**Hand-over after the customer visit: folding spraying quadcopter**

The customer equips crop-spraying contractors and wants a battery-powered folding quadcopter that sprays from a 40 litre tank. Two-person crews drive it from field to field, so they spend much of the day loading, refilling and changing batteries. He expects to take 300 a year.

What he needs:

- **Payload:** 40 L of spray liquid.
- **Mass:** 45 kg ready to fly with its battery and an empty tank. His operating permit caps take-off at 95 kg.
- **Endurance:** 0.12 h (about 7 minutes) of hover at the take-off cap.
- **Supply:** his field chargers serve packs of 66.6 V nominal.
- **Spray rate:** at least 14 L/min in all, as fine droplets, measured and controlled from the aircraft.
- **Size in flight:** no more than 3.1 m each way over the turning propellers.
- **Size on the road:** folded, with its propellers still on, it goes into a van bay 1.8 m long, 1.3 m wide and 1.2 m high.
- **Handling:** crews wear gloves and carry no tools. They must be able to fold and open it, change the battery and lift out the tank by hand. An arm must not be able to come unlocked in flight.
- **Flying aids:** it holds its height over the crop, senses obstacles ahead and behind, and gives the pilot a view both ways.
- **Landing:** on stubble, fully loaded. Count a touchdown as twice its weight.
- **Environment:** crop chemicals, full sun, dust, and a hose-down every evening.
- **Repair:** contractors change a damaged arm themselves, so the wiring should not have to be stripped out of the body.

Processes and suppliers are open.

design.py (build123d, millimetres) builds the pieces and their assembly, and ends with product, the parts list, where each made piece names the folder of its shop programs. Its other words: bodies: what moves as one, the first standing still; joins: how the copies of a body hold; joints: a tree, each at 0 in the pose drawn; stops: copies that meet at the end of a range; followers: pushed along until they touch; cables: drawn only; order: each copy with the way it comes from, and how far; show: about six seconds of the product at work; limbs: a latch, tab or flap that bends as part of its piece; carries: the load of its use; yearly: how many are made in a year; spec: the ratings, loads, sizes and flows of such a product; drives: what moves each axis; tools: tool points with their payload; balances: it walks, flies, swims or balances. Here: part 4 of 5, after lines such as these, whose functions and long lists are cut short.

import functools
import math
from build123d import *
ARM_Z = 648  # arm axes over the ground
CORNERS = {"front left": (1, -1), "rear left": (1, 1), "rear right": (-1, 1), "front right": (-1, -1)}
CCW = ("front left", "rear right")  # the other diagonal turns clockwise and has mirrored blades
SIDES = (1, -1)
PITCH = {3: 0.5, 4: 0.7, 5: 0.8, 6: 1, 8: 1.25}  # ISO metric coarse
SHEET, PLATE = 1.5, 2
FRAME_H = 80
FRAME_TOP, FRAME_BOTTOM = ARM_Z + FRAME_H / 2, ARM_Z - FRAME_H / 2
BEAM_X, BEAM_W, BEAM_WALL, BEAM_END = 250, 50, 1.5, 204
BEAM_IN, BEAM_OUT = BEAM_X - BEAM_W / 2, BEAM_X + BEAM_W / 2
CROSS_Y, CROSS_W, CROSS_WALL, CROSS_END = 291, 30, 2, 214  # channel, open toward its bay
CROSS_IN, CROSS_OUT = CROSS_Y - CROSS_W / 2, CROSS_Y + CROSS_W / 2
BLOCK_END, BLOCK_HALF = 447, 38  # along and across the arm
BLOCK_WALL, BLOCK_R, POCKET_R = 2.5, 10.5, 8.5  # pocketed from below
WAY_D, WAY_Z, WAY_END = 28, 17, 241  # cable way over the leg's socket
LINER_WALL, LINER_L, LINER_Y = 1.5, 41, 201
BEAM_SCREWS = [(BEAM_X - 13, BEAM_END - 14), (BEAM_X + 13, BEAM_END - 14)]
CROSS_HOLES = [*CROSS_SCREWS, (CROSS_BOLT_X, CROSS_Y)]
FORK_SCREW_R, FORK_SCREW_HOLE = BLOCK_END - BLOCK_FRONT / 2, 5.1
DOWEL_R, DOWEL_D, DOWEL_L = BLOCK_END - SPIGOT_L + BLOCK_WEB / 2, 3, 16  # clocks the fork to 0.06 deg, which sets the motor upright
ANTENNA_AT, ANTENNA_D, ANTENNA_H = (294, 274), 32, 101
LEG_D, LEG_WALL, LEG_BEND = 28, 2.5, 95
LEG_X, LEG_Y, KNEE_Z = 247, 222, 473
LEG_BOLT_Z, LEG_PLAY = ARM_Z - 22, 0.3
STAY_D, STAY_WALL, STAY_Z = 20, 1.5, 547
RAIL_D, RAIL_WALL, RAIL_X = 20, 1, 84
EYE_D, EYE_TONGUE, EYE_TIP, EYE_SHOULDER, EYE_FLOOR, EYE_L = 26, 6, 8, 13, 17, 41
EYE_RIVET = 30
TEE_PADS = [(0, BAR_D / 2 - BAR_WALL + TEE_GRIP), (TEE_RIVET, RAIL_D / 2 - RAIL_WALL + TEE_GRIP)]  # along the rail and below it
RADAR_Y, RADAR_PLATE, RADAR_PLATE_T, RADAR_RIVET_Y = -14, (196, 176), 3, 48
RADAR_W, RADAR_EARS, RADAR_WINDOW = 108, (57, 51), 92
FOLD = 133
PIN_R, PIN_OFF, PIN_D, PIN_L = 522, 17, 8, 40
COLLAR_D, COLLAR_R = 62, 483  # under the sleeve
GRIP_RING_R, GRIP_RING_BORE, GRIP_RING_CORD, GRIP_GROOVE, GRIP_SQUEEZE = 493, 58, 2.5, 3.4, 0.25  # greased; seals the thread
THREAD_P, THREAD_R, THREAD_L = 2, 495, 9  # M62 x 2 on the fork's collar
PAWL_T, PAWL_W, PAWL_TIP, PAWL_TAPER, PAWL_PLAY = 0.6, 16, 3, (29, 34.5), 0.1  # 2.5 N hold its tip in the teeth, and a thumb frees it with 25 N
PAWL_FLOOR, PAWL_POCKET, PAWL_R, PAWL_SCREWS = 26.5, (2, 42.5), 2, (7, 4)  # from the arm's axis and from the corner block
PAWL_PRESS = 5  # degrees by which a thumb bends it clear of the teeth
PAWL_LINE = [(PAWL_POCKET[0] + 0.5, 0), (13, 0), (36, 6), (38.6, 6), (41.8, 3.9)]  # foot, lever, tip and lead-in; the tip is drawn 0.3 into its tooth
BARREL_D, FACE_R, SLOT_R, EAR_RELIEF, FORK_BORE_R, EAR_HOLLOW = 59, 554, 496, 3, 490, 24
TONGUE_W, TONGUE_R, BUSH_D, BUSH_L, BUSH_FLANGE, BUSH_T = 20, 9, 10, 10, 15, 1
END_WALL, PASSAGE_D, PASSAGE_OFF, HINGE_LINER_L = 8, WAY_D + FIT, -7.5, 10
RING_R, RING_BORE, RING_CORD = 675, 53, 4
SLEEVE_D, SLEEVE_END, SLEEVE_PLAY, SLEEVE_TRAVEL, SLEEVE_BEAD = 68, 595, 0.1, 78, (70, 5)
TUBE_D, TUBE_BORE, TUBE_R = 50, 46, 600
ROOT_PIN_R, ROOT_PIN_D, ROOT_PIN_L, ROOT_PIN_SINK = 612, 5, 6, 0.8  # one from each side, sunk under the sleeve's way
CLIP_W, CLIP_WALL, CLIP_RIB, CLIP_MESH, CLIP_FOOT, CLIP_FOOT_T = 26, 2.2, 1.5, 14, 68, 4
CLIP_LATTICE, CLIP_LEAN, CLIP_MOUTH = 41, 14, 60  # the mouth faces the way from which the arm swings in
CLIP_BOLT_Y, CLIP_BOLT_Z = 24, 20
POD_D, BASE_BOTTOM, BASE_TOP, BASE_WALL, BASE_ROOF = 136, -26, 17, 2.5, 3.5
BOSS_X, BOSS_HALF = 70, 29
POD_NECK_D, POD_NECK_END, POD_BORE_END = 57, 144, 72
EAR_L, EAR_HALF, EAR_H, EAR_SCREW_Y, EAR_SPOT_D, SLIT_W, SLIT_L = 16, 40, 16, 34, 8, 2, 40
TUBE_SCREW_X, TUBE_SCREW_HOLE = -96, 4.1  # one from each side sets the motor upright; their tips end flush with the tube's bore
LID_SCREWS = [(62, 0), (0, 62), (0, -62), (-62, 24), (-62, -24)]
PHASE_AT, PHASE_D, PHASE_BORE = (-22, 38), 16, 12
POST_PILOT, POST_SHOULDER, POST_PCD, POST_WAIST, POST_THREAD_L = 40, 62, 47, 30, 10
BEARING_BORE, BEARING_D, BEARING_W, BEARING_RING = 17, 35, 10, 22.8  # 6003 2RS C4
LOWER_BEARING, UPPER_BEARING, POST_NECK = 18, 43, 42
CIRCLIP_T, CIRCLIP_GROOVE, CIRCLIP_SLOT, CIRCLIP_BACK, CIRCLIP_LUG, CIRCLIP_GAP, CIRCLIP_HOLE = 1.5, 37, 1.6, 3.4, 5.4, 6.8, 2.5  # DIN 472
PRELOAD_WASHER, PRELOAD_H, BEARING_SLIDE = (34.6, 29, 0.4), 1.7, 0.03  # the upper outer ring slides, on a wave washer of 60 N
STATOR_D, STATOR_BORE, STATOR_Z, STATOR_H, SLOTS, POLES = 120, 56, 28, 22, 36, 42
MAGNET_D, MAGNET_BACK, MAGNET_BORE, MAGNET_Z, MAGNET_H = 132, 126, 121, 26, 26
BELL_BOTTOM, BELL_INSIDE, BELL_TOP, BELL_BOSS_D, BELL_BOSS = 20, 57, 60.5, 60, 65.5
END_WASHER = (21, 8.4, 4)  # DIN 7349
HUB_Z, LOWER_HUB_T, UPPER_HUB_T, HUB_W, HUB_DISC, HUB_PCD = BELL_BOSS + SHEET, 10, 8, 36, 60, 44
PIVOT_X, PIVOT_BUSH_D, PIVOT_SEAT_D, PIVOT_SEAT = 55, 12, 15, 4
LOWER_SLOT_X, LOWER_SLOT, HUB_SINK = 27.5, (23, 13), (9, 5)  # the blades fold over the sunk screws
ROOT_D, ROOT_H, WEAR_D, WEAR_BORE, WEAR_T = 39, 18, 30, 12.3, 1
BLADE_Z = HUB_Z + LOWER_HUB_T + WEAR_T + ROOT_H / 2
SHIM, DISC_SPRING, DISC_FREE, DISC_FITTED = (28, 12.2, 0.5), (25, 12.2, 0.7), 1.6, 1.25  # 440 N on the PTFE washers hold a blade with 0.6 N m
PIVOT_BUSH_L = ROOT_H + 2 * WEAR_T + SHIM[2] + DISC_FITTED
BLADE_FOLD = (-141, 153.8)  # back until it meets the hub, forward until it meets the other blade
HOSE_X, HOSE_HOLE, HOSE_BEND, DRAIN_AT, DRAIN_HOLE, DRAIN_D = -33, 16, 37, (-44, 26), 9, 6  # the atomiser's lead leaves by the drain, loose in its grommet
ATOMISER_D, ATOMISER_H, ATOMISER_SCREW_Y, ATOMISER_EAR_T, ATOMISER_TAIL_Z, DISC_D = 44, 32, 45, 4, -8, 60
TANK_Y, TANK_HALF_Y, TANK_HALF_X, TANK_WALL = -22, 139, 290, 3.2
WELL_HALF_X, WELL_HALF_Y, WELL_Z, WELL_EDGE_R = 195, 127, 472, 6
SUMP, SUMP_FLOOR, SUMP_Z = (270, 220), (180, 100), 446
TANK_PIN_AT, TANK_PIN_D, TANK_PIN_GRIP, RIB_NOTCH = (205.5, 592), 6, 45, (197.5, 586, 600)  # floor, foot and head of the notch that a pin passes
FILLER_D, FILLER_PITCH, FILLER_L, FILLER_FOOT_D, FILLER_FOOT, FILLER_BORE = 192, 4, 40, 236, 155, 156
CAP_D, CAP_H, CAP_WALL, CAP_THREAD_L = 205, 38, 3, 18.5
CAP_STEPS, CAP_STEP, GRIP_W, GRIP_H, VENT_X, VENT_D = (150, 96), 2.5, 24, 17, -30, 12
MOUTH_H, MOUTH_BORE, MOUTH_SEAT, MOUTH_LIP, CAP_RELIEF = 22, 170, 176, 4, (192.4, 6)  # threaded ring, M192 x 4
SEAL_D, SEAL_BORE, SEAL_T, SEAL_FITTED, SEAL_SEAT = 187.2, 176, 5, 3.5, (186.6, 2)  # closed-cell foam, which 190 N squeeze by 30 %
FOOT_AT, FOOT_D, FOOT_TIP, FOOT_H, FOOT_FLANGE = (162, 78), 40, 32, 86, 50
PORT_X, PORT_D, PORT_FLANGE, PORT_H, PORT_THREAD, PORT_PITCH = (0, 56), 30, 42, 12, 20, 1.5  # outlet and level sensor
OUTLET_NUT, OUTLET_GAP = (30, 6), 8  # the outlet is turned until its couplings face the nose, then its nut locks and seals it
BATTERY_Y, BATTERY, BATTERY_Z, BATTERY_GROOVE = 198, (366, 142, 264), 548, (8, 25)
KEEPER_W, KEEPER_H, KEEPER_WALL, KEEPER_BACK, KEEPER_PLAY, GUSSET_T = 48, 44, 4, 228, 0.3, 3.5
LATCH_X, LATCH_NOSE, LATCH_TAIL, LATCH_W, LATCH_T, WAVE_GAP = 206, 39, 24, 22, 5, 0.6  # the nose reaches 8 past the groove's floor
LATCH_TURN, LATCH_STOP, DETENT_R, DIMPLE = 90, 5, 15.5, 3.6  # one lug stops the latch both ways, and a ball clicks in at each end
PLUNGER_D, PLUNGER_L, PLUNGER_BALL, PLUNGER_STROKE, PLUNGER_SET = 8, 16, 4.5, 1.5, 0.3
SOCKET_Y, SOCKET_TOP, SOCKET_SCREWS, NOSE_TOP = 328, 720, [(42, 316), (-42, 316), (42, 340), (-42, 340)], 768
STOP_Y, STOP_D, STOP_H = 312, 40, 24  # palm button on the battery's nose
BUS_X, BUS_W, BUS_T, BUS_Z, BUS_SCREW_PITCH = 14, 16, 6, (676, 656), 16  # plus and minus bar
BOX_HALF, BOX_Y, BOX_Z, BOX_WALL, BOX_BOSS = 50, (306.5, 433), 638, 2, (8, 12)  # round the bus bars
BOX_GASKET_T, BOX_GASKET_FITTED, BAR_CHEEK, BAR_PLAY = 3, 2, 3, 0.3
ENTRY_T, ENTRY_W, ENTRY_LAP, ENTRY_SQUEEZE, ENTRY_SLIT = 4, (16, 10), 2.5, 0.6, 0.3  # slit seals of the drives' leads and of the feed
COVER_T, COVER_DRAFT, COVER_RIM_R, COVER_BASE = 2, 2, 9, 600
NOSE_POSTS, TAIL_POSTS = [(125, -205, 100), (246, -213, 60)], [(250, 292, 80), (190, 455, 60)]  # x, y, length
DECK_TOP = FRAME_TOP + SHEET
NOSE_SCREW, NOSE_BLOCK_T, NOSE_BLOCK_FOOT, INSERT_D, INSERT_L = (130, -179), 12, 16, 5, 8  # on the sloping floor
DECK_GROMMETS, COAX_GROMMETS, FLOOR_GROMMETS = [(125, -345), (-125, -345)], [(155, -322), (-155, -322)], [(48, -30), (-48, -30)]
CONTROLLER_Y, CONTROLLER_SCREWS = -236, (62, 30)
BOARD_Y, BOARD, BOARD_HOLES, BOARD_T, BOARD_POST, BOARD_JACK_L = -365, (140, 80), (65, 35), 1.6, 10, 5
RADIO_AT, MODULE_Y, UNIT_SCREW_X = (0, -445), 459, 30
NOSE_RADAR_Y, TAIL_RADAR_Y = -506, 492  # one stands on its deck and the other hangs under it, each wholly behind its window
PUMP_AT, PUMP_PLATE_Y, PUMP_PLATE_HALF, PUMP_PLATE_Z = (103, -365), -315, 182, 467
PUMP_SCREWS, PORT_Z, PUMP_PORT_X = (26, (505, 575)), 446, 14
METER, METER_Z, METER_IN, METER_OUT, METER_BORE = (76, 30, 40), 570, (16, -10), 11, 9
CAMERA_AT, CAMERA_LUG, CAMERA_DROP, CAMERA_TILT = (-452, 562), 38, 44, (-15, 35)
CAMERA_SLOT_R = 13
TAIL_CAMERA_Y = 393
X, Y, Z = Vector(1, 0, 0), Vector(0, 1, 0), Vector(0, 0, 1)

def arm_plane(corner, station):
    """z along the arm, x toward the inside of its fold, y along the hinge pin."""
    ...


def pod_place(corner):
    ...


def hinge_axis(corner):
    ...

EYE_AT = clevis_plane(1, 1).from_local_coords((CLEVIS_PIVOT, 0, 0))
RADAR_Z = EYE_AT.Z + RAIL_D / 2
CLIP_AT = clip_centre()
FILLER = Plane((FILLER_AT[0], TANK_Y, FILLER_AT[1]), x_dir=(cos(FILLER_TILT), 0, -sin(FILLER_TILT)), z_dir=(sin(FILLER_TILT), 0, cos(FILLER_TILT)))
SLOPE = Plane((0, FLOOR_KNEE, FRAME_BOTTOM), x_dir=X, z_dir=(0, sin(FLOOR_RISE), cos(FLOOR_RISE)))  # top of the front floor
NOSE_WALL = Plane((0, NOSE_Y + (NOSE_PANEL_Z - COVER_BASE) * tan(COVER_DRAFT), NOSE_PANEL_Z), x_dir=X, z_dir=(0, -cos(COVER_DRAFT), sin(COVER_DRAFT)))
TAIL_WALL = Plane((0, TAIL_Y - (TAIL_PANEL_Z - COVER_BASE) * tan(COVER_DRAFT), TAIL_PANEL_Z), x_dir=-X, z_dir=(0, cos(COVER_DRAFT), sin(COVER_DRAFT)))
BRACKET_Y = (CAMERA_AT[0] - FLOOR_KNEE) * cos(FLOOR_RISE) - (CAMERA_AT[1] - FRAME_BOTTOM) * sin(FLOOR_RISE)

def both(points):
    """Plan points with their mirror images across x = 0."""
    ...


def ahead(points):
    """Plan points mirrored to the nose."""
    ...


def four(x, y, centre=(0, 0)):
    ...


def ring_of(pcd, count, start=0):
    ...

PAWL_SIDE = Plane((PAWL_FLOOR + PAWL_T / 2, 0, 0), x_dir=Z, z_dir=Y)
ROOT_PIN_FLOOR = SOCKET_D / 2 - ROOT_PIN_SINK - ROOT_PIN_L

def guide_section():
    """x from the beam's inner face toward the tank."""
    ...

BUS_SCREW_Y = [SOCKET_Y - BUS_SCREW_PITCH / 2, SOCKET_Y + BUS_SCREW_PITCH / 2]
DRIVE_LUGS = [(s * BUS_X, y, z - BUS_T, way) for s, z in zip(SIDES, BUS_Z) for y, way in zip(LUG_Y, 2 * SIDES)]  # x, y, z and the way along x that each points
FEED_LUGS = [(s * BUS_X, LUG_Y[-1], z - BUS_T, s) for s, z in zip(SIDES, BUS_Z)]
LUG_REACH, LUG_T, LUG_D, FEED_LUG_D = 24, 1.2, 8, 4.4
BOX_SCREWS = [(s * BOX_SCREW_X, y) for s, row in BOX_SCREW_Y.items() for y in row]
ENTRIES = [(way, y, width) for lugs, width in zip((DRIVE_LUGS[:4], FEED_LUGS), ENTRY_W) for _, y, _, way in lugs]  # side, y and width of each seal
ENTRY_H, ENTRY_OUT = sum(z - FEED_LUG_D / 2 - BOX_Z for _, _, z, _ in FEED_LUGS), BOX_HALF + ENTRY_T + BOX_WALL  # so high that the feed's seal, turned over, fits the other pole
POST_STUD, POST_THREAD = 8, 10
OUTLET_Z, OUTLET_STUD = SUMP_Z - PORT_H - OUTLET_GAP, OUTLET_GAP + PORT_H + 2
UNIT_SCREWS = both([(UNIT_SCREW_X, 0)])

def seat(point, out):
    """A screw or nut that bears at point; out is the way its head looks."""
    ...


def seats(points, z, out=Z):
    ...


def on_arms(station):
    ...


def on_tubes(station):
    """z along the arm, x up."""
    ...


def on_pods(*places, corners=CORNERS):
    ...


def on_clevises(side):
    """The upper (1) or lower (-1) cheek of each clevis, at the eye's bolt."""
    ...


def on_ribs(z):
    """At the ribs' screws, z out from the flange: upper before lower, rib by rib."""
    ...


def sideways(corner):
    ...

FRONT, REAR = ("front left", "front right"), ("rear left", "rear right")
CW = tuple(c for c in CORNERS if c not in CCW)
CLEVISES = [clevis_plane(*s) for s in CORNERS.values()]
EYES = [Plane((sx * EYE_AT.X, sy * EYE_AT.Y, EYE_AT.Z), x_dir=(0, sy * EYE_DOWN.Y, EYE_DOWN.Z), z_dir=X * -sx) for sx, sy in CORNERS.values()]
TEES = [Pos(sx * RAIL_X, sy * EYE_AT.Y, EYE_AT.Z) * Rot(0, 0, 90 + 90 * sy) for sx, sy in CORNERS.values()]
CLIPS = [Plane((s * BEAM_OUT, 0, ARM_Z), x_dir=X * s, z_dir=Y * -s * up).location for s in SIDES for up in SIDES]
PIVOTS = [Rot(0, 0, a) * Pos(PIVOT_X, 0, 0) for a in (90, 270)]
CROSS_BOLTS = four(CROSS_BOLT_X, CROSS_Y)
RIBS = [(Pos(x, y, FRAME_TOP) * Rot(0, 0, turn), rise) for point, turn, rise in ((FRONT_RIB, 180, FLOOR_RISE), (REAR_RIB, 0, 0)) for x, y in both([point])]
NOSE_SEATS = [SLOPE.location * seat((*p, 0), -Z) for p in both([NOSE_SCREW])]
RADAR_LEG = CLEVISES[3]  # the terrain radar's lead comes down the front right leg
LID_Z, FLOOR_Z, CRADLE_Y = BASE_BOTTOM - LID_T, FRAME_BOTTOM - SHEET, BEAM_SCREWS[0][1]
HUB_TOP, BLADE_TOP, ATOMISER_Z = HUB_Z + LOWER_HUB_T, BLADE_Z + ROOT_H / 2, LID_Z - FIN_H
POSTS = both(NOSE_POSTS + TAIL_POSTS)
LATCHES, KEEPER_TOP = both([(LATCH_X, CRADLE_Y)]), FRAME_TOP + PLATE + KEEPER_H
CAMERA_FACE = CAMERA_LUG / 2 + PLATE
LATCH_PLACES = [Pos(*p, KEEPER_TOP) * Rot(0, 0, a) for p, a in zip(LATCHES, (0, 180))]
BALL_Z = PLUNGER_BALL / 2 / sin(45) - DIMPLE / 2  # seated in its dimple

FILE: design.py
LUG_PLACES = [Pos(x, y, z) * Rot(0, 0, 90 - 90 * way) for x, y, z, way in DRIVE_LUGS + FEED_LUGS]
BOARD_TOP = DECK_TOP + BOARD_POST + BOARD_T
# sockets of the hub board
PLUGS = {name: (x, y) for y, row in ((24, ("left front drive", "left rear drive", "throttles", "controller", "spray", "right rear drive", "right front drive")),
                                     (-24, ("left pump", "camera", "flow meter", "radio", "nose radar", "level sensor", "right pump")), (0, ("supply", "terrain radar")))
         for name, x in zip(row, range(51, -52, -102 // (len(row) - 1)))}


at = {
    "Side beam": [Pos(s * BEAM_X, 0, ARM_Z) for s in SIDES],
    "Cross beam": [Rot(0, 0, a) * Pos(0, CROSS_IN, ARM_Z) for a in (180, 0)],
    "Corner block": [Rot(0, 0, a) * Pos(0, 0, ARM_Z) for a in (0, 180)],
    "Mirrored block": [Rot(0, 0, a) * Pos(0, 0, ARM_Z) for a in (180, 0)],
    "Cable liner": [seat((sx * BEAM_X, sy * LINER_Y, ARM_Z + WAY_Z), Y * sy) for sx, sy in CORNERS.values()],
    "Beam screw": seats(both(BEAM_SCREWS + ahead(BEAM_SCREWS)), FRAME_BOTTOM, -Z),
    "Deck screw": seats(both(ahead(BEAM_SCREWS + CROSS_HOLES) + CROSS_HOLES), DECK_TOP),
    "Floor screw": seats(both(ahead(CROSS_HOLES)), FLOOR_Z - PLATE, -Z) + seats(both(CROSS_HOLES), FLOOR_Z, -Z),
    "Deck nut": seats(CROSS_BOLTS, FRAME_TOP - CROSS_WALL, -Z),
    "Floor nut": seats(CROSS_BOLTS, FRAME_BOTTOM + CROSS_WALL),
    "Crush tube": [c * seat((-BEAM_W, CLIP_BOLT_Z, s * CLIP_BOLT_Y), X) for c in CLIPS for s in SIDES],
    "Arm clip": CLIPS,
    "Clip pad": [c * Pos(*CLIP_AT) * Rot(0, 0, CLIP_LEAN) for c in CLIPS],
    "Clip bolt": [c * seat((CLIP_FOOT_T + 0.13, CLIP_BOLT_Z, s * CLIP_BOLT_Y), X) for c in CLIPS for s in SIDES],
    "Tank guide": [Pos(-BEAM_IN, 0, ARM_Z)],
    "Mirrored guide": [Pos(BEAM_IN, 0, ARM_Z) * Rot(0, 180, 0)],
    "Skid loop": [Rot(0, 0, a) for a in (0, 180)],
    "Leg stay": [Pos(s * LEG_X, 0, STAY_Z) * Rot(0, 0, 90) for s in SIDES],
    "Leg bolt": [seat((sx * BEAM_IN, sy * LEG_Y, LEG_BOLT_Z), X * -sx) for sx, sy in CORNERS.values()],
    "Crossbar": [Rot(0, 0, a) * Pos(0, EYE_AT.Y, EYE_AT.Z) for a in (180, 0)],
    "Rail": [Pos(s * RAIL_X, 0, EYE_AT.Z) for s in SIDES],
    "Rail tee": TEES,
    "Bar eye": [e.location for e in EYES],
    "Tee rivet": [t * seat((0, y, -drop), -Z) for t in TEES for y, drop in TEE_PADS],
    "Eye rivet": [e.location * seat((EYE_D / 2, 0, EYE_RIVET), X) for e in EYES],
    "Leg clevis": [p.location * Rot(-90, 0, 0) for p in CLEVISES],
    "Leg sleeve": [seat(p.origin + p.x_dir * LEG_D / 2, -p.x_dir) for p in CLEVISES],
    "Clevis screw": [seat(p.origin - p.x_dir * LEG_D / 2, -p.x_dir) for p in CLEVISES],
    "Eye bolt": on_clevises(1),
    "Eye nut": on_clevises(-1),
    "Leg tie": [RADAR_LEG.location * Pos(0, up, 0) * Rot(-90, 0, 0) for up in (90, 270)],
    "Bar tie": [Plane((-190, -EYE_AT.Y, EYE_AT.Z), x_dir=Z, z_dir=X).location],
    "Rail tie": [Plane((-RAIL_X, -200, EYE_AT.Z), x_dir=Z, z_dir=Y).location],
    "Radar plate": [Pos(0, RADAR_Y, RADAR_Z)],
    "Plate rivet": seats(four(RAIL_X, RADAR_RIVET_Y, (0, RADAR_Y)), RADAR_Z + RADAR_PLATE_T),
    "Terrain radar": [Pos(0, RADAR_Y, RADAR_Z + RADAR_PLATE_T)],
    "Radar screw": seats(four(*RADAR_EARS, (0, RADAR_Y)), RADAR_Z + RADAR_PLATE_T + 4),
    "Antenna": seats(both(ahead([ANTENNA_AT])), FRAME_TOP),
    "Antenna nut": seats(both(ahead([ANTENNA_AT])), FRAME_TOP - BLOCK_WALL, -Z),
    "Hinge fork": on_arms(BLOCK_END),
    "Fork screw": [seat(arm_plane(c, FORK_SCREW_R).origin + sideways(c) * s * BLOCK_HALF, sideways(c) * s) for c in CORNERS for s in SIDES],
    "Fork dowel": [Pos(arm_plane(c, DOWEL_R).origin + Z * (FRAME_H / 2 - DOWEL_L)) for c in CORNERS],
    "Lock pawl": on_arms(BLOCK_END),
    "Pawl screw": [p * seat((PAWL_FLOOR + PAWL_T, s * PAWL_SCREWS[1], PAWL_SCREWS[0]), X) for p in on_arms(BLOCK_END) for s in SIDES],
    "Hinge pin": [p * seat((PIN_OFF, PIN_L / 2, 0), Y) * Pos(0, 0, -PIN_L) for p in on_arms(PIN_R)],
    "Hinge tongue": on_arms(PIN_R),
    "Hinge bush": [p * seat((PIN_OFF, s * TONGUE_W / 2, 0), Y * s) for p in on_arms(PIN_R) for s in SIDES],
    "Fork liner": on_arms(SLOT_R + 0.5 - HINGE_LINER_L),
    "Tongue liner": [p * Pos(PASSAGE_OFF, 0, 0) for p in on_arms(FACE_R + (END_WALL - HINGE_LINER_L) / 2)],
    "Lock sleeve": on_arms(COLLAR_R),
    "Grip ring": on_arms(GRIP_RING_R),
    "Sleeve stop": on_arms(RING_R),
    "Arm tube": on_tubes(TUBE_R),
    "Tube liner": on_tubes(ROOT_PIN_R),
    "Root pin": [p * seat((0, s * ROOT_PIN_FLOOR, 0), Y * s) for p in on_tubes(ROOT_PIN_R) for s in SIDES],
    "Motor base": on_pods(Pos()),
    "Tube screw": on_pods(*[seat((TUBE_SCREW_X, s * BOSS_HALF, 0), Y * s) for s in SIDES]),
    "Phase grommet": on_pods(Pos(*PHASE_AT, BASE_TOP)),
    "Pod screw": on_pods(*[Pos(EAR_L / 2 - POD_NECK_END, s * EAR_SCREW_Y, EAR_H / 2) for s in SIDES]),
    "Stator post": on_pods(Pos()),
    "Post screw": on_pods(*seats(ring_of(POST_PCD, 4, 45), BASE_TOP - BASE_ROOF, -Z)),
    "Bearing outer ring": on_pods(Pos(0, 0, LOWER_BEARING), Pos(0, 0, UPPER_BEARING)),
    "Bearing inner ring": on_pods(Pos(0, 0, LOWER_BEARING), Pos(0, 0, UPPER_BEARING)),
    "Bearing circlip": on_pods(Pos(0, 0, LOWER_BEARING - CIRCLIP_T)),
    "Creep ring": on_pods(Pos(0, 0, UPPER_BEARING + BEARING_W / 2)),
    "Bearing spacer": on_pods(Pos(0, 0, LOWER_BEARING + BEARING_W)),
    "Preload washer": on_pods(Pos(0, 0, UPPER_BEARING - PRELOAD_H)),
    "Bell spacer": on_pods(Pos(0, 0, UPPER_BEARING + BEARING_W)),
    "Stator": on_pods(Pos(0, 0, STATOR_Z)),
    "Windings": on_pods(Pos(0, 0, STATOR_Z)),
    "Magnet ring": on_pods(Pos(0, 0, MAGNET_Z)),
    "Motor bell": on_pods(Pos()),
    "Motor shaft": on_pods(Pos()),
    "End washer": on_pods(seat((0, 0, LOWER_BEARING), -Z)),
    "End screw": on_pods(seat((0, 0, LOWER_BEARING - END_WASHER[2]), -Z)),
    "Bell cover": on_pods(Pos(0, 0, BELL_BOSS)),
    "Lower hub": on_pods(Pos(0, 0, HUB_Z) * Rot(0, 0, 90)),
    "Hub screw": on_pods(*seats(ring_of(HUB_PCD, 4, 45), HUB_TOP - HUB_SINK[1])),
    "Upper hub": on_pods(Pos(0, 0, HUB_TOP + PIVOT_BUSH_L) * Rot(0, 0, 90)),
    "Pivot bush": on_pods(*[p * Pos(0, 0, HUB_TOP) for p in PIVOTS]),
    "Pivot bolt": on_pods(*[p * Pos(0, 0, HUB_TOP + PIVOT_BUSH_L + UPPER_HUB_T - PIVOT_SEAT) for p in PIVOTS]),
    "Lower wear washer": on_pods(*[p * Pos(0, 0, HUB_TOP) for p in PIVOTS]),
    "Upper wear washer": on_pods(*[p * Pos(0, 0, BLADE_TOP) for p in PIVOTS]),
    "Pivot shim": on_pods(*[p * Pos(0, 0, BLADE_TOP + WEAR_T) for p in PIVOTS]),
    "Disc spring": on_pods(*[p * Pos(0, 0, BLADE_TOP + WEAR_T + SHIM[2]) for p in PIVOTS]),
    "Blade": on_pods(*[p * Pos(0, 0, BLADE_Z) for p in PIVOTS], corners=CCW),
    "Mirrored blade": on_pods(*[p * Pos(0, 0, BLADE_Z) for p in PIVOTS], corners=CW),
    "Blade insert": on_pods(*[p * Pos(0, 0, BLADE_Z) for p in PIVOTS]),
    "Base lid": on_pods(Pos(0, 0, BASE_BOTTOM)),
    "Speed controller": on_pods(Pos(0, 0, BASE_BOTTOM)),
    "Pod lamp": on_pods(Pos(0, 0, LID_Z)),
    "Lid screw": on_pods(*seats(LID_SCREWS[:3], LID_Z, -Z), *seats(LID_SCREWS[3:], LID_Z - 3, -Z)),
    "Lid plug": on_pods(seat((HOSE_X, 0, LID_Z), -Z), corners=FRONT),
    "Hose grommet": on_pods(Pos(HOSE_X, 0, BASE_BOTTOM), corners=REAR),
    "Drain grommet": on_pods(Pos(*DRAIN_AT, BASE_BOTTOM), corners=REAR),
    "Atomiser": on_pods(Pos(0, 0, ATOMISER_Z), corners=REAR),
    "Atomiser disc": on_pods(Pos(0, 0, ATOMISER_Z - ATOMISER_H), corners=REAR),
    "Atomiser screw": on_pods(*seats([(0, s * ATOMISER_SCREW_Y) for s in SIDES], ATOMISER_Z - ATOMISER_EAR_T, -Z), corners=REAR),
    "Front deck": [Pos(0, 0, FRAME_TOP)],
    "Rear deck": [Pos(0, 0, FRAME_TOP)],
    "Front floor": [Pos()],
    "Rear floor": [Pos(0, 0, FRAME_BOTTOM)],
    "Front rib": [rib for rib, _ in RIBS[:2]],
    "Rear rib": [rib for rib, _ in RIBS[2:]],
    "Clinch nut": [p * Rot(180, 0, 0) for p in on_ribs(-SHEET)],
    "Rib screw": on_ribs(SHEET),
    "Front gasket": [SLOPE.location],
    "Rear gasket": [Pos(0, 0, FRAME_BOTTOM)],
    "Grommet": seats(DECK_GROMMETS, DECK_TOP) + [SLOPE.location * Pos(*p) for p in FLOOR_GROMMETS] + seats(COAX_GROMMETS, DECK_TOP),
    "Flight controller": [Pos(0, CONTROLLER_Y, DECK_TOP)],
    "Radio": [Pos(*RADIO_AT, DECK_TOP)],
    "Obstacle radar": [Pos(0, NOSE_RADAR_Y, DECK_TOP), Pos(0, TAIL_RADAR_Y, FRAME_TOP) * Rot(180, 0, 0)],
    "Power module": [Pos(0, MODULE_Y, FRAME_TOP) * Rot(180, 0, 0)],
    "Unit screw": seats(four(*CONTROLLER_SCREWS, (0, CONTROLLER_Y)) + both([(UNIT_SCREW_X, y) for y in (RADIO_AT[1], NOSE_RADAR_Y)]), FRAME_TOP, -Z)
                  + seats(both([(UNIT_SCREW_X, y) for y in (TAIL_RADAR_Y, MODULE_Y)]), DECK_TOP),
    "Hub board": [Pos(0, BOARD_Y, DECK_TOP + BOARD_POST)],
    "Hub socket": seats([(x, BOARD_Y + y) for x, y in PLUGS.values()], BOARD_TOP),
    "Board post": seats(four(*BOARD_HOLES, (0, BOARD_Y)), DECK_TOP),
    "Board screw": seats(four(*BOARD_HOLES, (0, BOARD_Y)), FRAME_TOP, -Z) + seats(four(*BOARD_HOLES, (0, BOARD_Y)), DECK_TOP + BOARD_POST + BOARD_T),
    "Battery socket": [Pos()],
    "Plus contact": [Pos()],
    "Minus contact": [Pos()],
    "Socket screw": seats(SOCKET_SCREWS, FRAME_TOP, -Z),
    "Bus bar": [Pos(s * BUS_X, 0, z) for s, z in zip(SIDES, BUS_Z)],
    "Bus screw": [seat((s * BUS_X, y, z - BUS_T), -Z) for s, z in zip(SIDES, BUS_Z) for y in BUS_SCREW_Y],
    "Cable lug": LUG_PLACES[:-2],
    "Feed fuse": LUG_PLACES[-2:-1],
    "Feed terminal": LUG_PLACES[-1:],
    "Lug screw": [p * seat((0, 0, -LUG_T), -Z) for p in LUG_PLACES],
    "Bus box": [Pos()],
    "Lead seal": [Plane((s * (BOX_HALF + ENTRY_T / 2), y, BOX_Z), x_dir=Y, z_dir=X).location for s, y, _ in ENTRIES[:-2]],
    "Feed seal": [Plane((s * (BOX_HALF + ENTRY_T / 2), y, BOX_Z + ENTRY_H * (s < 0)), x_dir=Y, z_dir=X * s).location for s, y, _ in ENTRIES[-2:]],
    "Bus gasket": [Pos(0, 0, BOX_Z - BOX_GASKET_FITTED)],
    "Bus lid": [Pos(0, 0, BOX_Z - BOX_GASKET_FITTED - BOX_WALL)],
    "Box screw": seats(BOX_SCREWS, BOX_Z - BOX_GASKET_FITTED - BOX_WALL, -Z),
    "Tall post": seats(POSTS[0:2], DECK_TOP),
    "Short post": seats(POSTS[2:4] + POSTS[6:8], DECK_TOP),
    "Middle post": seats(POSTS[4:6], DECK_TOP),
    "Post nut": seats(POSTS[0:2] + POSTS[6:8], FRAME_TOP, -Z) + seats(POSTS[4:6], FRAME_TOP - BLOCK_WALL, -Z),
    "Front cover": [Pos()],
    "Rear cover": [Pos()],
    "Radar window": [NOSE_WALL.location, TAIL_WALL.location],
    "Nose block": [Plane(SLOPE.from_local_coords((x, 0, 0)), x_dir=SLOPE.y_dir, z_dir=X).location for x, _ in both([NOSE_SCREW])],
    "Nose insert": NOSE_SEATS,
    "Nose screw": [p * Pos(0, 0, SHEET) for p in NOSE_SEATS],
    "Cover screw": [Pos(x, y, DECK_TOP + length + COVER_T) for x, y, length in POSTS],
    "Pump plate": [Pos()],
    "Pump": [Pos(s * PUMP_AT[0], PUMP_AT[1], 0) for s in SIDES],
    "Pump rotor": [Pos(s * PUMP_AT[0], PUMP_AT[1], 0) for s in SIDES],
    "Pump screw": [seat((x, PUMP_PLATE_Y + PLATE, z), Y) for x, z in both([(PUMP_AT[0] + s * PUMP_SCREWS[0], z) for s in SIDES for z in PUMP_SCREWS[1]])],
    "Flow meter": [Pos(0, PUMP_PLATE_Y + PLATE, METER_Z)],
    "Meter screw": [seat((s * UNIT_SCREW_X, PUMP_PLATE_Y, METER_Z), -Y) for s in SIDES],
    "Camera bracket": [SLOPE.location * Pos(0, BRACKET_Y, -SHEET)],
    "Bracket screw": [SLOPE.location * seat((0, BRACKET_Y + s * 12, -SHEET - PLATE), -Z) for s in SIDES],
    "Bracket nut": [SLOPE.location * Pos(0, BRACKET_Y + s * 12, 0) for s in SIDES],
    "Camera": [Pos(0, *CAMERA_AT)],
    "Camera bolt": [seat((-CAMERA_FACE, *CAMERA_AT), -X)],
    "Camera nut": [seat((CAMERA_FACE, *CAMERA_AT), X)],
    "Tilt screw": [seat((CAMERA_FACE, CAMERA_AT[0], CAMERA_AT[1] + CAMERA_SLOT_R), X)],
    "Tail camera": [Pos(0, TAIL_CAMERA_Y, FLOOR_Z)],
    "Stalk nut": [Pos(0, TAIL_CAMERA_Y, FRAME_BOTTOM)],
    "Battery cradle": [Pos(0, CRADLE_Y, 0)],
    "Battery keeper": [Pos(0, CRADLE_Y, FRAME_TOP + PLATE) * Rot(0, 0, a) for a in (0, 180)],
    "Keeper screw": seats(both(BEAM_SCREWS), FRAME_TOP + PLATE + KEEPER_WALL),
    "Keeper limiter": seats(both(BEAM_SCREWS), FRAME_TOP + PLATE),
    "Battery latch": LATCH_PLACES,
    "Detent plunger": [p * Pos(DETENT_R, 0, PLUNGER_SET) for p in LATCH_PLACES],
    "Detent ball": [p * Pos(DETENT_R, 0, BALL_Z) for p in LATCH_PLACES],
    "Latch washer": seats(LATCHES, KEEPER_TOP + LATCH_T + 0.05),
    "Latch screw": seats(LATCHES, KEEPER_TOP + LATCH_T + WAVE_GAP),
    "Latch nut": seats(LATCHES, KEEPER_TOP - KEEPER_WALL, -Z),
    "Battery": [Pos(0, 0, BATTERY_Z)],
    "Stop button": [Pos(0, STOP_Y, NOSE_TOP)],
    "Tank": [Pos(0, TANK_Y, 0)],
    "Tank pin": [Plane((s * TANK_PIN_AT[0], guide_section()[-1][1], TANK_PIN_AT[1]), x_dir=Z, z_dir=-Y).location for s in SIDES],
    "Tank foot": seats(four(*FOOT_AT, (0, TANK_Y)), WELL_Z),
    "Tank port": [Pos(x, TANK_Y, SUMP_Z) for x in PORT_X],
    "Outlet filter": [Pos(PORT_X[0], TANK_Y, OUTLET_Z)],
    "Outlet nut": [Pos(PORT_X[0], TANK_Y, SUMP_Z - PORT_H - OUTLET_NUT[1])],
    "Level sensor": [Pos(PORT_X[1], TANK_Y, SUMP_Z - PORT_H)],
    "Filler ring": [FILLER.location],
    "Strainer": [FILLER.location],
    "Filler cap": [FILLER.location],
    "Cap seal": [FILLER.location],
    "Cap vent": [FILLER.location * Pos(VENT_X, 0, SEAL_FITTED + CAP_WALL + 2 * CAP_STEP)],
}


def copies(name, piece):
    return [piece.moved(place) for place in at[name]]


def names(name, *numbers):
    """Copies of a piece: those numbered, or all."""
    return [f"{name}-{k}" for k in numbers or range(1, len(at[name]) + 1)]


def share(name, corner, corners=tuple(CORNERS)):
    """The copies of a piece that belong to one corner."""
    each, k = len(at[name]) // len(corners), corners.index(corner) if corner in corners else None
    return [] if k is None else names(name, *range(k * each + 1, (k + 1) * each + 1))


def shares(corner, *pieces):
    return [copy for name in pieces for copy in share(name, corner)]


def one(name, corner):
    return share(name, corner)[0]


def blades(corner):
    return share("Blade", corner, CCW) + share("Mirrored blade", corner, CW)


def place(copy):
    name, _, k = copy.rpartition("-")
    return Plane(at[name][int(k) - 1])


# ---- Pieces
def made(material, finish, **more):
    return {"material": material, "finish": finish, **more}


def bought(name, finish, material, grams, *threads, **more):
    return {"bought": name, "finish": finish, "material": material, "grams": grams, **({"threads": list(threads)} if threads else {}), **more}


def thread(d, start, way, length, male=False, pitch=None):
    return {"male": male, "d": d, "pitch": pitch or PITCH[d], "from": list(Vector(start)), "to": list(Vector(start) + Vector(way) * length)}


def floor_threads(points):
    return [thread(3, (*p, 0), Z, 8) for p in points]


BLACK, POWDER, PLASTIC, ORANGE = "#2b2b2d anodised aluminium", "#2b2b2d paint", "#2e2e30 plastic", "#ee8418 plastic"
BAR, TUBE, SHEET_METAL, NYLON = "aluminium 6061-T6", "aluminium 6063-T6", "aluminium 5052-H32", "PA6-GF30"
MOTOR = "frameless outrunner motor 120 x 22, 36 slots, 42 poles, 60 rpm/V, 12 N m, 22 N m peak"
PUMP = "brushless motor 44 to 76 V 30 W, 4700 rpm, with PWM driver and impeller pump head, 8 L/min at 0.75 bar, hose nuts"
ATOMISER = "liquid-cooled brushless motor 350 W, 500 W peak, 15000 rpm, with atomising disc, solenoid valve and hose nut"
SOCKET = "blind-mate battery connector 100 V 300 A, 600 A peak, with upright blades on drained islands, a pilot blade and a sealed foot"
PLUNGER = "ball plunger M8 x 16, slot, stainless steel, 15 to 30 N"
PACK = ("lithium battery 18S 30 Ah 66.6 V, cased, with a latching stop button as its switch, slow 400 A fuse and protection that both carry 540 A for 10 s, "
        "pre-charge, thermistors and shrouded floating sockets, live only on the pilot blade")

STANDARD = {
    "ISO10511 M4": ["Bracket nut"],
    "ISO10511 M5": ["Eye nut", "Camera nut", "Latch nut"],
    "ISO4762 M3x8": ["Radar screw", "Tilt screw"],
    "ISO4762 M4x12": ["Post screw"],
    "ISO4762 M4x16": ["Pod screw"],
    "ISO4762 M5x16": ["Hub screw"],
    "ISO4762 M5x50": ["Leg bolt", "Camera bolt"],
    "ISO4762 M5x60": ["Clip bolt"],
    "ISO4762 M6x16": ["Bus screw"],
    "ISO4762 M8x20": ["End screw"],
    "ISO7380 M3x10": ["Lid screw"],
    "ISO7380 M3x5": ["Pawl screw"],
    "ISO7380 M3x6": ["Board screw"],
    "ISO7380 M3x8": ["Unit screw", "Meter screw"],
    "ISO7380 M4x10": ["Nose screw", "Cover screw", "Pump screw", "Bracket screw", "Atomiser screw"],
    "ISO7380 M4x6": ["Rib screw", "Tube screw"],
    "ISO7380 M5x12": ["Beam screw", "Deck screw", "Floor screw", "Socket screw"],
    "ISO7380 M5x16": ["Fork screw", "Keeper screw"],
    "ISO7380 M5x20": ["Latch screw"],
    "ISO7380 M5x25": ["Eye bolt"],
    "ISO7380 M5x35": ["Clevis screw"],
    "ISO7380 M5x8": ["Lug screw"],
    "ISO7380 M8x35": ["Pivot bolt"],
    "ISO4032 M4": ["Post nut"],
    "ISO4035 M8": ["Antenna nut"],
    "ISO4035 M12": ["Stalk nut"],
    "ISO2338 3x16": ["Fork dowel"],
    "ISO2338 8x40": ["Hinge pin"],
    "CLINCH M4": ["Clinch nut"],
    "CLINCH M5": ["Deck nut", "Floor nut"],
    "TAPPING 2.9x9.5": ["Box screw"],
    "INSERT M4x8": ["Nose insert"],
    "BEARING 6003": ["Bearing outer ring", "Bearing inner ring"],
    "ORING 53x4": ["Sleeve stop"],
    "ORING 58x2.5": ["Grip ring"],
    "DIN137 M5": ["Latch washer"],
}
MADE = {
    **{name: made(TUBE, BLACK) for name in ("Side beam", "Cross beam", "Tank guide", "Mirrored guide", "Crossbar", "Rail", "Leg clevis")},
    **{name: made(BAR, BLACK) for name in ("Corner block", "Mirrored block", "Bar eye", "Hinge tongue", "Motor base", "Base lid", "Motor bell", "Battery latch", "Blade insert")},
    **{name: made(BAR, POWDER) for name in ("Skid loop", "Leg stay")},
    **{name: made("aluminium 7075-T6", BLACK) for name in ("Lower hub", "Upper hub")},
    **{name: made(SHEET_METAL, BLACK) for name in ("Radar plate", "Bell cover", "Front deck", "Rear deck", "Front floor", "Rear floor", "Pump plate", "Camera bracket", "Battery cradle")},
    **{name: made(SHEET_METAL, BLACK) for name in ("Front rib", "Rear rib")},
    **{name: made(NYLON, PLASTIC) for name in ("Arm clip", "Rail tee", "Battery keeper", "Blade", "Mirrored blade")},
    **{name: made("stainless steel 303", "steel") for name in ("Bearing spacer", "Bell spacer", "Pivot bush")},
    **{name: made("ASA", ORANGE) for name in ("Front cover", "Rear cover")},
    **{name: made("foam", "black rubber") for name in ("Front gasket", "Rear gasket", "Cap seal", "Bus gasket")},
    **{name: made("PTFE", "dark grey plastic", folder="wear_washer") for name in ("Lower wear washer", "Upper wear washer")},
    "Hinge fork": made("aluminium 7075-T6", BLACK, threads=[thread(COLLAR_D, (0, 0, THREAD_R - BLOCK_END), Z, THREAD_L, True, THREAD_P)]),
    "Lock sleeve": made(BAR, BLACK, threads=[thread(COLLAR_D, (0, 0, THREAD_R + 0.5 - COLLAR_R), Z, THREAD_L, False, THREAD_P)]),
    **{name: made(TUBE, "aluminium") for name in ("Crush tube", "Leg sleeve")},
    "Lock pawl": made("stainless spring steel 301", "blackened steel", flexible=True),
    **{name: made("PVC", "dark grey plastic") for name in ("Cable liner", "Tube liner")},
    **{name: made("PVC", "dark grey plastic", folder="hinge_liner") for name in ("Fork liner", "Tongue liner")},
    "Bus box": made("PA12", PLASTIC),
    "Bus lid": made("ABS", PLASTIC),
    "Nose block": made("ABS", PLASTIC),
    "Stator post": made(BAR, "aluminium"),
    "Motor shaft": made("stainless steel 303", "steel"),
    **{name: made("rubber EPDM", "black rubber") for name in ("Clip pad", "Lead seal", "Feed seal")},
    "Radar window": made("PC", "#303033 plastic"),
    "Tank": made("HDPE", "white plastic"),
    "Filler ring": made("HDPE", "white plastic", threads=[thread(FILLER_D, (0, 0, 0), -Z, MOUTH_H, True, FILLER_PITCH)]),
    "Filler cap": made("PP", PLASTIC, threads=[thread(FILLER_D, (0, 0, -CAP_THREAD_L), Z, CAP_THREAD_L + SEAL_FITTED - SEAL_SEAT[1] - CAP_RELIEF[1], False, FILLER_PITCH)]),
    "Strainer": made("PP", PLASTIC),
    "Tank foot": made("HDPE", PLASTIC),
    "Tank port": made("HDPE", "white plastic"),
    "Bus bar": made("copper", "tin"),
    "Hub board": made("FR4", "green"),
}
BOUGHT = {
    "Arm tube": bought("roll-wrapped carbon fibre tube 50 x 46 x 464, cross-drilled at both ends in one plane", "#242426 plastic", "carbon fibre", 217),
    "Hinge bush": bought("flanged plain bush 8 x 10 x 10, flange 15, plastic", "dark grey plastic", "filled pa6 with solid lubricant", 0.55),
    "Stator": bought(MOTOR, "steel", "laminated silicon steel", 560),
    "Windings": bought(MOTOR, "copper", "copper, varnished", 330),
    "Magnet ring": bought(MOTOR, "nickel", "steel ring with neodymium magnets", 370),
    "End washer": bought("thick washer DIN 7349, 8.4 x 21 x 4", "steel", "stainless steel", 9.2),
    "Root pin": bought("slotted spring pin ISO 8752 5 x 6, heavy duty", "steel", "stainless spring steel", 0.55),
    "Bearing circlip": bought("bore circlip DIN 472 35 x 1.5, groove 37 x 1.6", "steel", "stainless spring steel", 3.3, flexible=True),
    "Creep ring": bought("O-ring 35 x 1.5, FKM", "black rubber", "rubber FKM", 0.37),
    "Preload washer": bought("wave spring washer for a 35 mm bearing, 34.6 x 29 x 0.4, 3 free, 60 N at 1.7", "steel", "spring steel", 0.88, flexible=True),
    "Disc spring": bought("disc spring DIN 2093 C, 25 x 12.2 x 0.7, 600 N", "steel", "stainless spring steel", 2.05, flexible=True),
    "Pivot shim": bought("shim washer 12.2 x 28 x 0.5", "steel", "stainless steel", 2),
    "Keeper limiter": bought("knurled compression limiter 8 x 5.5 x 4 for M5", "brass", "brass", 0.9),
    "Detent plunger": bought(PLUNGER, "steel", "stainless steel", 4.79, thread(PLUNGER_D, (0, 0, 0), Z, PLUNGER_L, True)),
    "Detent ball": bought(PLUNGER, "steel", "stainless steel", 0.37),
    "Tank pin": bought("detent pin 6 x 50 with sprung ball and ring, 17 kN in double shear", "steel", "stainless steel", 15.8),
    **{name: bought("blind rivet ISO 15977 4 x 8, black, with its mandrel's head", BLACK, "aluminium AlMg3.5", 0.7, set=True) for name in ("Tee rivet", "Eye rivet", "Plate rivet")},
    **{name: bought("cable tie 3.6 x 140, nylon, 180 N", PLASTIC, "pa66", 0.7, flexible=True) for name in ("Leg tie", "Bar tie", "Rail tie")},
    "Speed controller": bought("field-oriented speed controller 18S, 80 A, 200 A peak, PWM throttle, 12 V lamp output, PWM-commanded outputs for a 500 W atomiser and its valve, potted, sealed sockets for supply, signals and phases",
                               "black plastic", "potted electronics", 205),
    "Pod lamp": bought("navigation lamp, LED 12 V 2 W", "light grey plastic", "polycarbonate", 12),
    "Lid plug": bought("hole plug 16 mm, flat head 20, panel 0.8 to 3.2", PLASTIC, "pa66", 0.95, flexible=True),
    "Cap vent": bought("snap-in breather valve 12 with seal, lets air in and no liquid out", PLASTIC, "polypropylene", 0.5, flexible=True),
    "Atomiser": bought(ATOMISER, PLASTIC, "aluminium", 200),
    "Atomiser disc": bought(ATOMISER, PLASTIC, "acetal", 15),
    "Antenna": bought("combined antenna: RTK helix and 2.4 GHz dipole, two coaxial leads, M8 stem", PLASTIC, "ASA", 45, thread(8, (0, 0, 0), -Z, 9, True)),
    "Terrain radar": bought("terrain-following radar 24 GHz, 12 V 3 W, CAN with switched 120 ohm terminator", "dark grey plastic", "ASA", 180),
    "Obstacle radar": bought("obstacle radar 77 GHz, 12 V 3 W, CAN with switched 120 ohm terminator", "black plastic", "PBT", 80, *floor_threads(UNIT_SCREWS)),
    "Flight controller": bought("flight controller with RTK receiver, two 12 V inputs, 8 W, ten PWM outputs, analogue input, CAN, sealed", "dark grey paint", "aluminium", 280, *floor_threads(four(*CONTROLLER_SCREWS))),
    "Radio": bought("control and video radio 2.4 GHz, 12 V 6 W, two aerial and two coaxial video sockets", "black paint", "aluminium", 80, *floor_threads(UNIT_SCREWS)),
    "Power module": bought("power module 44 to 80 V in, two separate 12 V outputs of 5 A and 2 A, fused pump and tail outputs, battery monitor, CAN", "black paint", "aluminium", 145, *floor_threads(UNIT_SCREWS)),
    "Hub socket": bought("sealed, latching board socket 9 x 5, with sealed plug", "black plastic", "PBT", 1.5),
    "Grommet": bought("rubber grommet for a 20 mm hole, 20 x 15, 1.5 mm panel", "black rubber", "rubber", 1.9, flexible=True),
    "Hose grommet": bought("rubber grommet for a 16 mm hole, 16 x 12, 2 mm panel", "black rubber", "rubber", 1.4, flexible=True),
    "Phase grommet": bought("silicone grommet for a 16 mm hole, 16 x 12, 3.5 mm panel", "black rubber", "silicone", 1.5, flexible=True),
    "Drain grommet": bought("rubber grommet for a 9 mm hole, 9 x 6, 2 mm panel", "black rubber", "rubber", 0.6, flexible=True),
    "Board post": bought("brass board pillar, 10 long, tapped M3 at both ends", "brass", "brass", 1.6, thread(3, (0, 0, 0), Z, BOARD_POST / 2), thread(3, (0, 0, BOARD_POST), -Z, BOARD_POST / 2)),
    **{name: bought(f"hexagon standoff M4 x {length}, male-female, 8 across flats, aluminium", "aluminium", "aluminium", 0.15 * length, thread(4, (0, 0, 0), -Z, POST_STUD, True), thread(4, (0, 0, length), -Z, POST_THREAD))
       for name, length in (("Tall post", NOSE_POSTS[0][2]), ("Short post", NOSE_POSTS[1][2]), ("Middle post", TAIL_POSTS[0][2]))},
    "Battery": bought(PACK, "#3a3a3d plastic", "lithium cells in a PC-ABS case", 13500),
    "Stop button": bought(PACK, "#c8201c plastic", "pa66", 40),
    "Battery socket": bought(SOCKET, "black plastic", "PBT", 110, *[thread(5, (*p, DECK_TOP), Z, 12) for p in SOCKET_SCREWS]),
    **{name: bought(SOCKET, "tin", "copper", 65, *[thread(6, (s * BUS_X, y, z), Z, 12) for y in BUS_SCREW_Y]) for name, s, z in zip(("Plus contact", "Minus contact"), SIDES, BUS_Z)},
    "Cable lug": bought("tubular cable lug 10 mm2, M5", "tin", "copper", 5),
    "Feed fuse": bought("stud fuse 10 A 125 V DC, M5, insulated, with crimp barrel for 1.5 mm2", "black plastic", "ceramic and copper", 7),
    "Feed terminal": bought("ring terminal 1.5 mm2, M5, insulated", "tin", "copper", 1.3),
    "Pump": bought(PUMP, PLASTIC, "PP and aluminium", 480, *[thread(4, (s * PUMP_SCREWS[0], PUMP_PLATE_Y - PUMP_AT[1], z), -Y, 10) for s in SIDES for z in PUMP_SCREWS[1]]),
    "Pump rotor": bought(PUMP, "steel", "PPS and stainless steel", 120),
    "Flow meter": bought("two-channel electromagnetic flow meter 12 V 1 W, CAN, hose nuts", PLASTIC, "PP", 110, *[thread(3, (s * UNIT_SCREW_X, 0, 0), Y, 8) for s in SIDES]),
    "Camera": bought("pilot's camera with two LED lamps, 12 V 12 W, coaxial video", PLASTIC, "aluminium", 170, thread(3, (CAMERA_LUG / 2, 0, CAMERA_SLOT_R), -X, 8)),
    "Tail camera": bought("rear camera on a stalk, 12 V 2 W, coaxial video", PLASTIC, "ASA", 90, thread(12, (0, 0, 0), Z, 10, True, 1.75)),
    "Outlet filter": bought("tank outlet with adjustable stud M20 x 1.5, self-closing strainer bowl and two dry-break couplings for 12 mm hose", PLASTIC, "polypropylene", 90,
                            thread(PORT_THREAD, (0, 0, 0), Z, OUTLET_STUD, True, PORT_PITCH)),
    "Outlet nut": bought("sealing lock nut M20 x 1.5, 30 across flats, with an FKM ring that seals face and thread", PLASTIC, "polypropylene", 3,
                         thread(PORT_THREAD, (0, 0, 0), Z, OUTLET_NUT[1], pitch=PORT_PITCH)),
    "Level sensor": bought("float level sensor 320 mm with seal, M20 x 1.5, 12 V, 0 to 5 V out, with sealed plug", PLASTIC, "polypropylene", 45, thread(PORT_THREAD, (0, 0, 0), Z, PORT_H + 2, True, PORT_PITCH)),
}

# ---- What moves
bodies, joints, limbs, stops, followers, drives = {"frame": []}, [], [], [], [], []
UNLOCKED = SLEEVE_TRAVEL / THREAD_P * 360


def stowed(corner):
    """Both blades swung outward, clear of the body."""
    return {f"{corner} blade 1": -90, f"{corner} blade 2": 90}


for k, corner in enumerate(CORNERS):
    arm, rotor, sleeve = (f"{corner} {part}" for part in ("arm", "rotor", "sleeve"))
    pod, along, pin = Plane(pod_place(corner)), arm_plane(corner, COLLAR_R), hinge_axis(corner)
    bodies[arm] = shares(corner, "Hinge tongue", "Hinge bush", "Tongue liner", "Sleeve stop", "Arm tube", "Tube liner", "Root pin", "Motor base", "Tube screw", "Pod screw", "Phase grommet", "Stator post",
                         "Post screw", "Bearing outer ring", "Bearing circlip", "Creep ring", "Preload washer", "Stator", "Windings", "Base lid", "Speed controller", "Pod lamp", "Lid screw")
    bodies[arm] += share("Lid plug", corner, FRONT) + [copy for name in ("Hose grommet", "Drain grommet", "Atomiser", "Atomiser screw") for copy in share(name, corner, REAR)]
    bodies[sleeve] = shares(corner, "Lock sleeve")
    bodies[rotor] = shares(corner, "Bearing inner ring", "Bearing spacer", "Bell spacer", "Magnet ring", "Motor bell", "Motor shaft", "End washer", "End screw", "Bell cover", "Lower hub", "Hub screw",
                           "Upper hub", "Pivot bush", "Pivot bolt", "Lower wear washer", "Upper wear washer", "Pivot shim", "Disc spring")
    clip_pad = f"Clip pad-{(1 if CORNERS[corner][0] > 0 else 3) + (corner in REAR)}"
    joints += [
        {"name": f"{corner} fold", "type": "hinge", "on": "frame", "moves": arm, "at": pin.position, "axis": pin.direction, "range": [0, FOLD], "after": {f"{corner} pawl": PAWL_PRESS, f"{corner} lock": UNLOCKED, **stowed(corner)},
         "holds_by": [one("Lock sleeve", corner), one("Hinge fork", corner)]},  # that holds it open; folded, its clip's rubber pad holds the tube
        {"name": f"{corner} lock", "type": "screw", "on": arm, "moves": sleeve, "at": along.origin, "axis": along.z_dir, "pitch": THREAD_P, "range": [0, UNLOCKED], "comes_out": True, "after": {f"{corner} pawl": PAWL_PRESS},
         "holds_by": [one("Lock pawl", corner), one("Lock sleeve", corner)]},  # with the pawl pressed, five turns take it off the fork's thread; captive on the arm, it then slides back to its stop ring and folds away with the arm
        {"name": rotor, "type": "hinge", "on": arm, "moves": rotor, "at": pod.origin, "axis": Z if corner in CCW else -Z},
    ]
    pawl, root, (nose, _) = one("Lock pawl", corner), PAWL_SIDE.from_local_coords(PAWL_LINE[1]), PAWL_LINE[-1]
    limbs.append({"name": f"{corner} pawl", "of": pawl, "box": [[0, -PAWL_W, root.Z], [SLEEVE_D / 2, PAWL_W, nose + 1]], "at": place(pawl).from_local_coords(root), "axis": -along.y_dir, "range": [0, PAWL_PRESS]})
    stops += [{"joint": f"{corner} fold", "at": 0, "between": [one("Hinge tongue", corner), one("Hinge fork", corner)]}, {"joint": f"{corner} fold", "at": FOLD, "between": [one("Arm tube", corner), clip_pad]}]
    drives.append({"joint": rotor, "by": [one("Stator", corner), one("Magnet ring", corner)], "rated": 12, "peak": 22, "speed": 3300 * 6})  # the blades take 12 N m for 233 N at 2300 rpm, 22 for 430 at 3100
    swing, washers = BLADE_FOLD if corner in CCW else (-BLADE_FOLD[1], -BLADE_FOLD[0]), share("Upper wear washer", corner)
    for n, blade in enumerate(blades(corner), 1):
        bodies[f"{corner} blade {n}"] = [blade, share("Blade insert", corner)[n - 1]]
        joints.append({"name": f"{corner} blade {n}", "type": "hinge", "on": rotor, "moves": f"{corner} blade {n}", "at": place(blade).origin, "axis": Z, "range": swing, "holds_by": [washers[n - 1], blade]})
        stops += [{"joint": f"{corner} blade {n}", "at": angle, "between": blades(corner) if abs(angle) == BLADE_FOLD[1] else [blade, one("Lower hub", corner)]} for angle in swing]
for k, side in enumerate(("left", "right"), 1):
    bodies[f"{side} impeller"], bodies[f"{side} disc"] = names("Pump rotor", k), names("Atomiser disc", k)
    joints += [{"name": f"{side} pump", "type": "hinge", "on": "frame", "moves": f"{side} impeller", "at": place(f"Pump-{k}").origin + Z * PORT_Z, "axis": Z},
               {"name": f"{side} atomiser", "type": "hinge", "on": f"rear {side} arm", "moves": f"{side} disc", "at": place(f"Atomiser disc-{k}").origin, "axis": Z}]
    drives += [{"joint": f"{side} pump", "by": [f"Pump-{k}", f"Pump rotor-{k}"], "rated": 0.06, "peak": 0.12, "speed": 4700 * 6},
               {"joint": f"{side} atomiser", "by": [f"Atomiser-{k}", f"Atomiser disc-{k}"], "rated": 0.22, "peak": 0.32, "speed": 15000 * 6}]  # 8 L/min take 0.19 N m
bodies["cap"], bodies["camera"] = ["Filler cap-1", "Cap seal-1", "Cap vent-1"], ["Camera-1", "Tilt screw-1"]
joints += [{"name": "cap", "type": "screw", "on": "frame", "moves": "cap", "at": FILLER.origin, "axis": FILLER.z_dir, "pitch": FILLER_PITCH, "range": [0, 5 * 360], "comes_out": True},
           {"name": "camera tilt", "type": "hinge", "on": "frame", "moves": "camera", "at": (0, *CAMERA_AT), "axis": X, "range": CAMERA_TILT, "holds_by": ["Camera bracket-1", "Camera-1"]}]
bodies["battery"] = ["Battery-1", "Stop button-1"]
for k, side in enumerate(("left", "right"), 1):
    latch, detent, ball, keeper = f"{side} latch", f"{side} detent", f"Detent ball-{k}", f"Battery keeper-{k}"
    bodies[latch], bodies[detent] = [f"Battery latch-{k}", f"Detent plunger-{k}"], [ball]
    flush = PLUNGER_SET + PLUNGER_BALL / 2 - BALL_Z
    joints += [{"name": latch, "type": "hinge", "on": "frame", "moves": latch, "at": place(f"Battery latch-{k}").origin, "axis": Z, "range": [0, LATCH_TURN], "holds_by": [ball, keeper]},
               {"name": detent, "type": "slide", "on": latch, "moves": detent, "at": place(ball).origin, "axis": Z, "range": [flush - PLUNGER_STROKE, flush]}]
    stops += [{"joint": latch, "at": angle, "between": [f"Battery latch-{k}", keeper]} for angle in (0, LATCH_TURN)]
    followers.append({"joint": detent, "between": [ball, keeper], "toward": -1})
joints.append({"name": "battery", "type": "slide", "on": "frame", "moves": "battery", "at": (0, CRADLE_Y, BATTERY_Z), "axis": Z, "range": [0, 200], "comes_out": True, "holds_by": "hand",
               "after": {"left latch": LATCH_TURN, "right latch": LATCH_TURN}})
stops += [{"joint": "battery", "at": 0, "between": ["Battery-1", "Battery cradle-1"]}]
stops += [{"joint": "camera tilt", "at": angle, "between": ["Tilt screw-1", "Camera bracket-1"]} for angle in CAMERA_TILT]

# ---- Joins
# Screws, nuts and hinge pins are stainless A2. Screws that have no lock nut take medium thread locker, which also seals them from the aluminium,
# of a kind that suits plastics where they meet them.
RIB_NAMES, TIES = names("Front rib") + names("Rear rib"), names("Leg tie") + names("Bar tie") + names("Rail tie")
BLOCKS = dict(zip(CORNERS, ("Mirrored block-1", "Corner block-1", "Mirrored block-2", "Corner block-2")))
joins = [[a, b, how] for corner in CORNERS for first, second, how in (
    ("Hinge pin", "Hinge fork", "press"), ("Hinge bush", "Hinge tongue", "press"), ("Arm tube", "Hinge tongue", "glue"), ("Arm tube", "Motor base", "clamp"), ("Tube liner", "Arm tube", "glue"),
    ("Root pin", "Hinge tongue", "press"), ("Bearing circlip", "Stator post", "snap"), ("Fork liner", "Hinge fork", "glue"), ("Tongue liner", "Hinge tongue", "glue"), ("Stator", "Stator post", "glue"), ("Magnet ring", "Motor bell", "glue"), ("Motor shaft", "Motor bell", "glue"),
    ("Speed controller", "Base lid", "glue"), ("Clip pad", "Arm clip", "glue")) for a in share(first, corner) for b in share(second, corner)]
joins += [[f"Leg stay-{k}", f"Skid loop-{k}", "weld"] for k in (1, 2)]  # TIG
joins += [[part, "Tank-1", "weld"] for part in names("Tank foot") + names("Tank port") + names("Filler ring")]  # spin welds
joins += [["Tank-1", f"Side beam-{k}", "rests"] for k in (1, 2)]
joins += [[f"Lid plug-{k}", one("Base lid", corner), "snap"] for k, corner in enumerate(FRONT, 1)]
for corner, (sx, sy) in CORNERS.items():
    side, cross, block = 1 if sx > 0 else 2, 1 if sy < 0 else 2, BLOCKS[corner]
    joins += [[block, f"Side beam-{side}", "glue"], [block, f"Cross beam-{cross}", "glue"], [one("Hinge fork", corner), block, "glue"], [one("Fork dowel", corner), block, "press"],
              [one("Cable liner", corner), block, "glue"], *([blade, insert, "overmould"] for blade, insert in zip(blades(corner), share("Blade insert", corner))),
              [one("Bearing outer ring", corner), one("Stator post", corner), "press"], *([nut_, f"Cross beam-{cross}", "press"] for nut_ in shares(corner, "Deck nut", "Floor nut"))]
joins += [[limiter, f"Battery keeper-{k}", "press"] for k in (1, 2) for limiter in names("Keeper limiter", k, k + 2)]
joins += [["Tank pin-1", "Mirrored guide-1", "snap"], ["Tank pin-2", "Tank guide-1", "snap"], ["Bus box-1", "Rear deck-1", "glue"], ["Bus gasket-1", "Bus lid-1", "glue"]]
joins += [[nut_, rib, "press"] for k, rib in enumerate(RIB_NAMES) for nut_ in names("Clinch nut", *range(4 * k + 1, 4 * k + 5))]
joins += [join for k in (1, 2) for join in ([f"Nose block-{k}", "Front cover-1", "glue"], [f"Nose insert-{k}", f"Nose block-{k}", "press"])]  # the inserts are melted in
joins += [[tie, tube, "tie"] for tie, tube in zip(TIES, ("Skid loop-2", "Skid loop-2", "Crossbar-1", "Rail-2"))]
joins += [[part, "Hub board-1", "glue"] for part in names("Hub socket")] + [["Stop button-1", "Battery-1", "glue"]]  # the sockets are soldered, and bedded in adhesive
joins += [["Radar window-1", "Front cover-1", "glue"], ["Radar window-2", "Rear cover-1", "glue"], ["Front gasket-1", "Front floor-1", "glue"], ["Rear gasket-1", "Rear floor-1", "glue"],
          ["Cap seal-1", "Filler cap-1", "press"], ["Cap vent-1", "Filler cap-1", "snap"]]


# ---- Order of assembly
def put(parts, way=None, travel=0):
    parts = [parts] if isinstance(parts, str) else parts
    return [{"put": parts, **({"from": way, "travel": travel} if way else {})}]
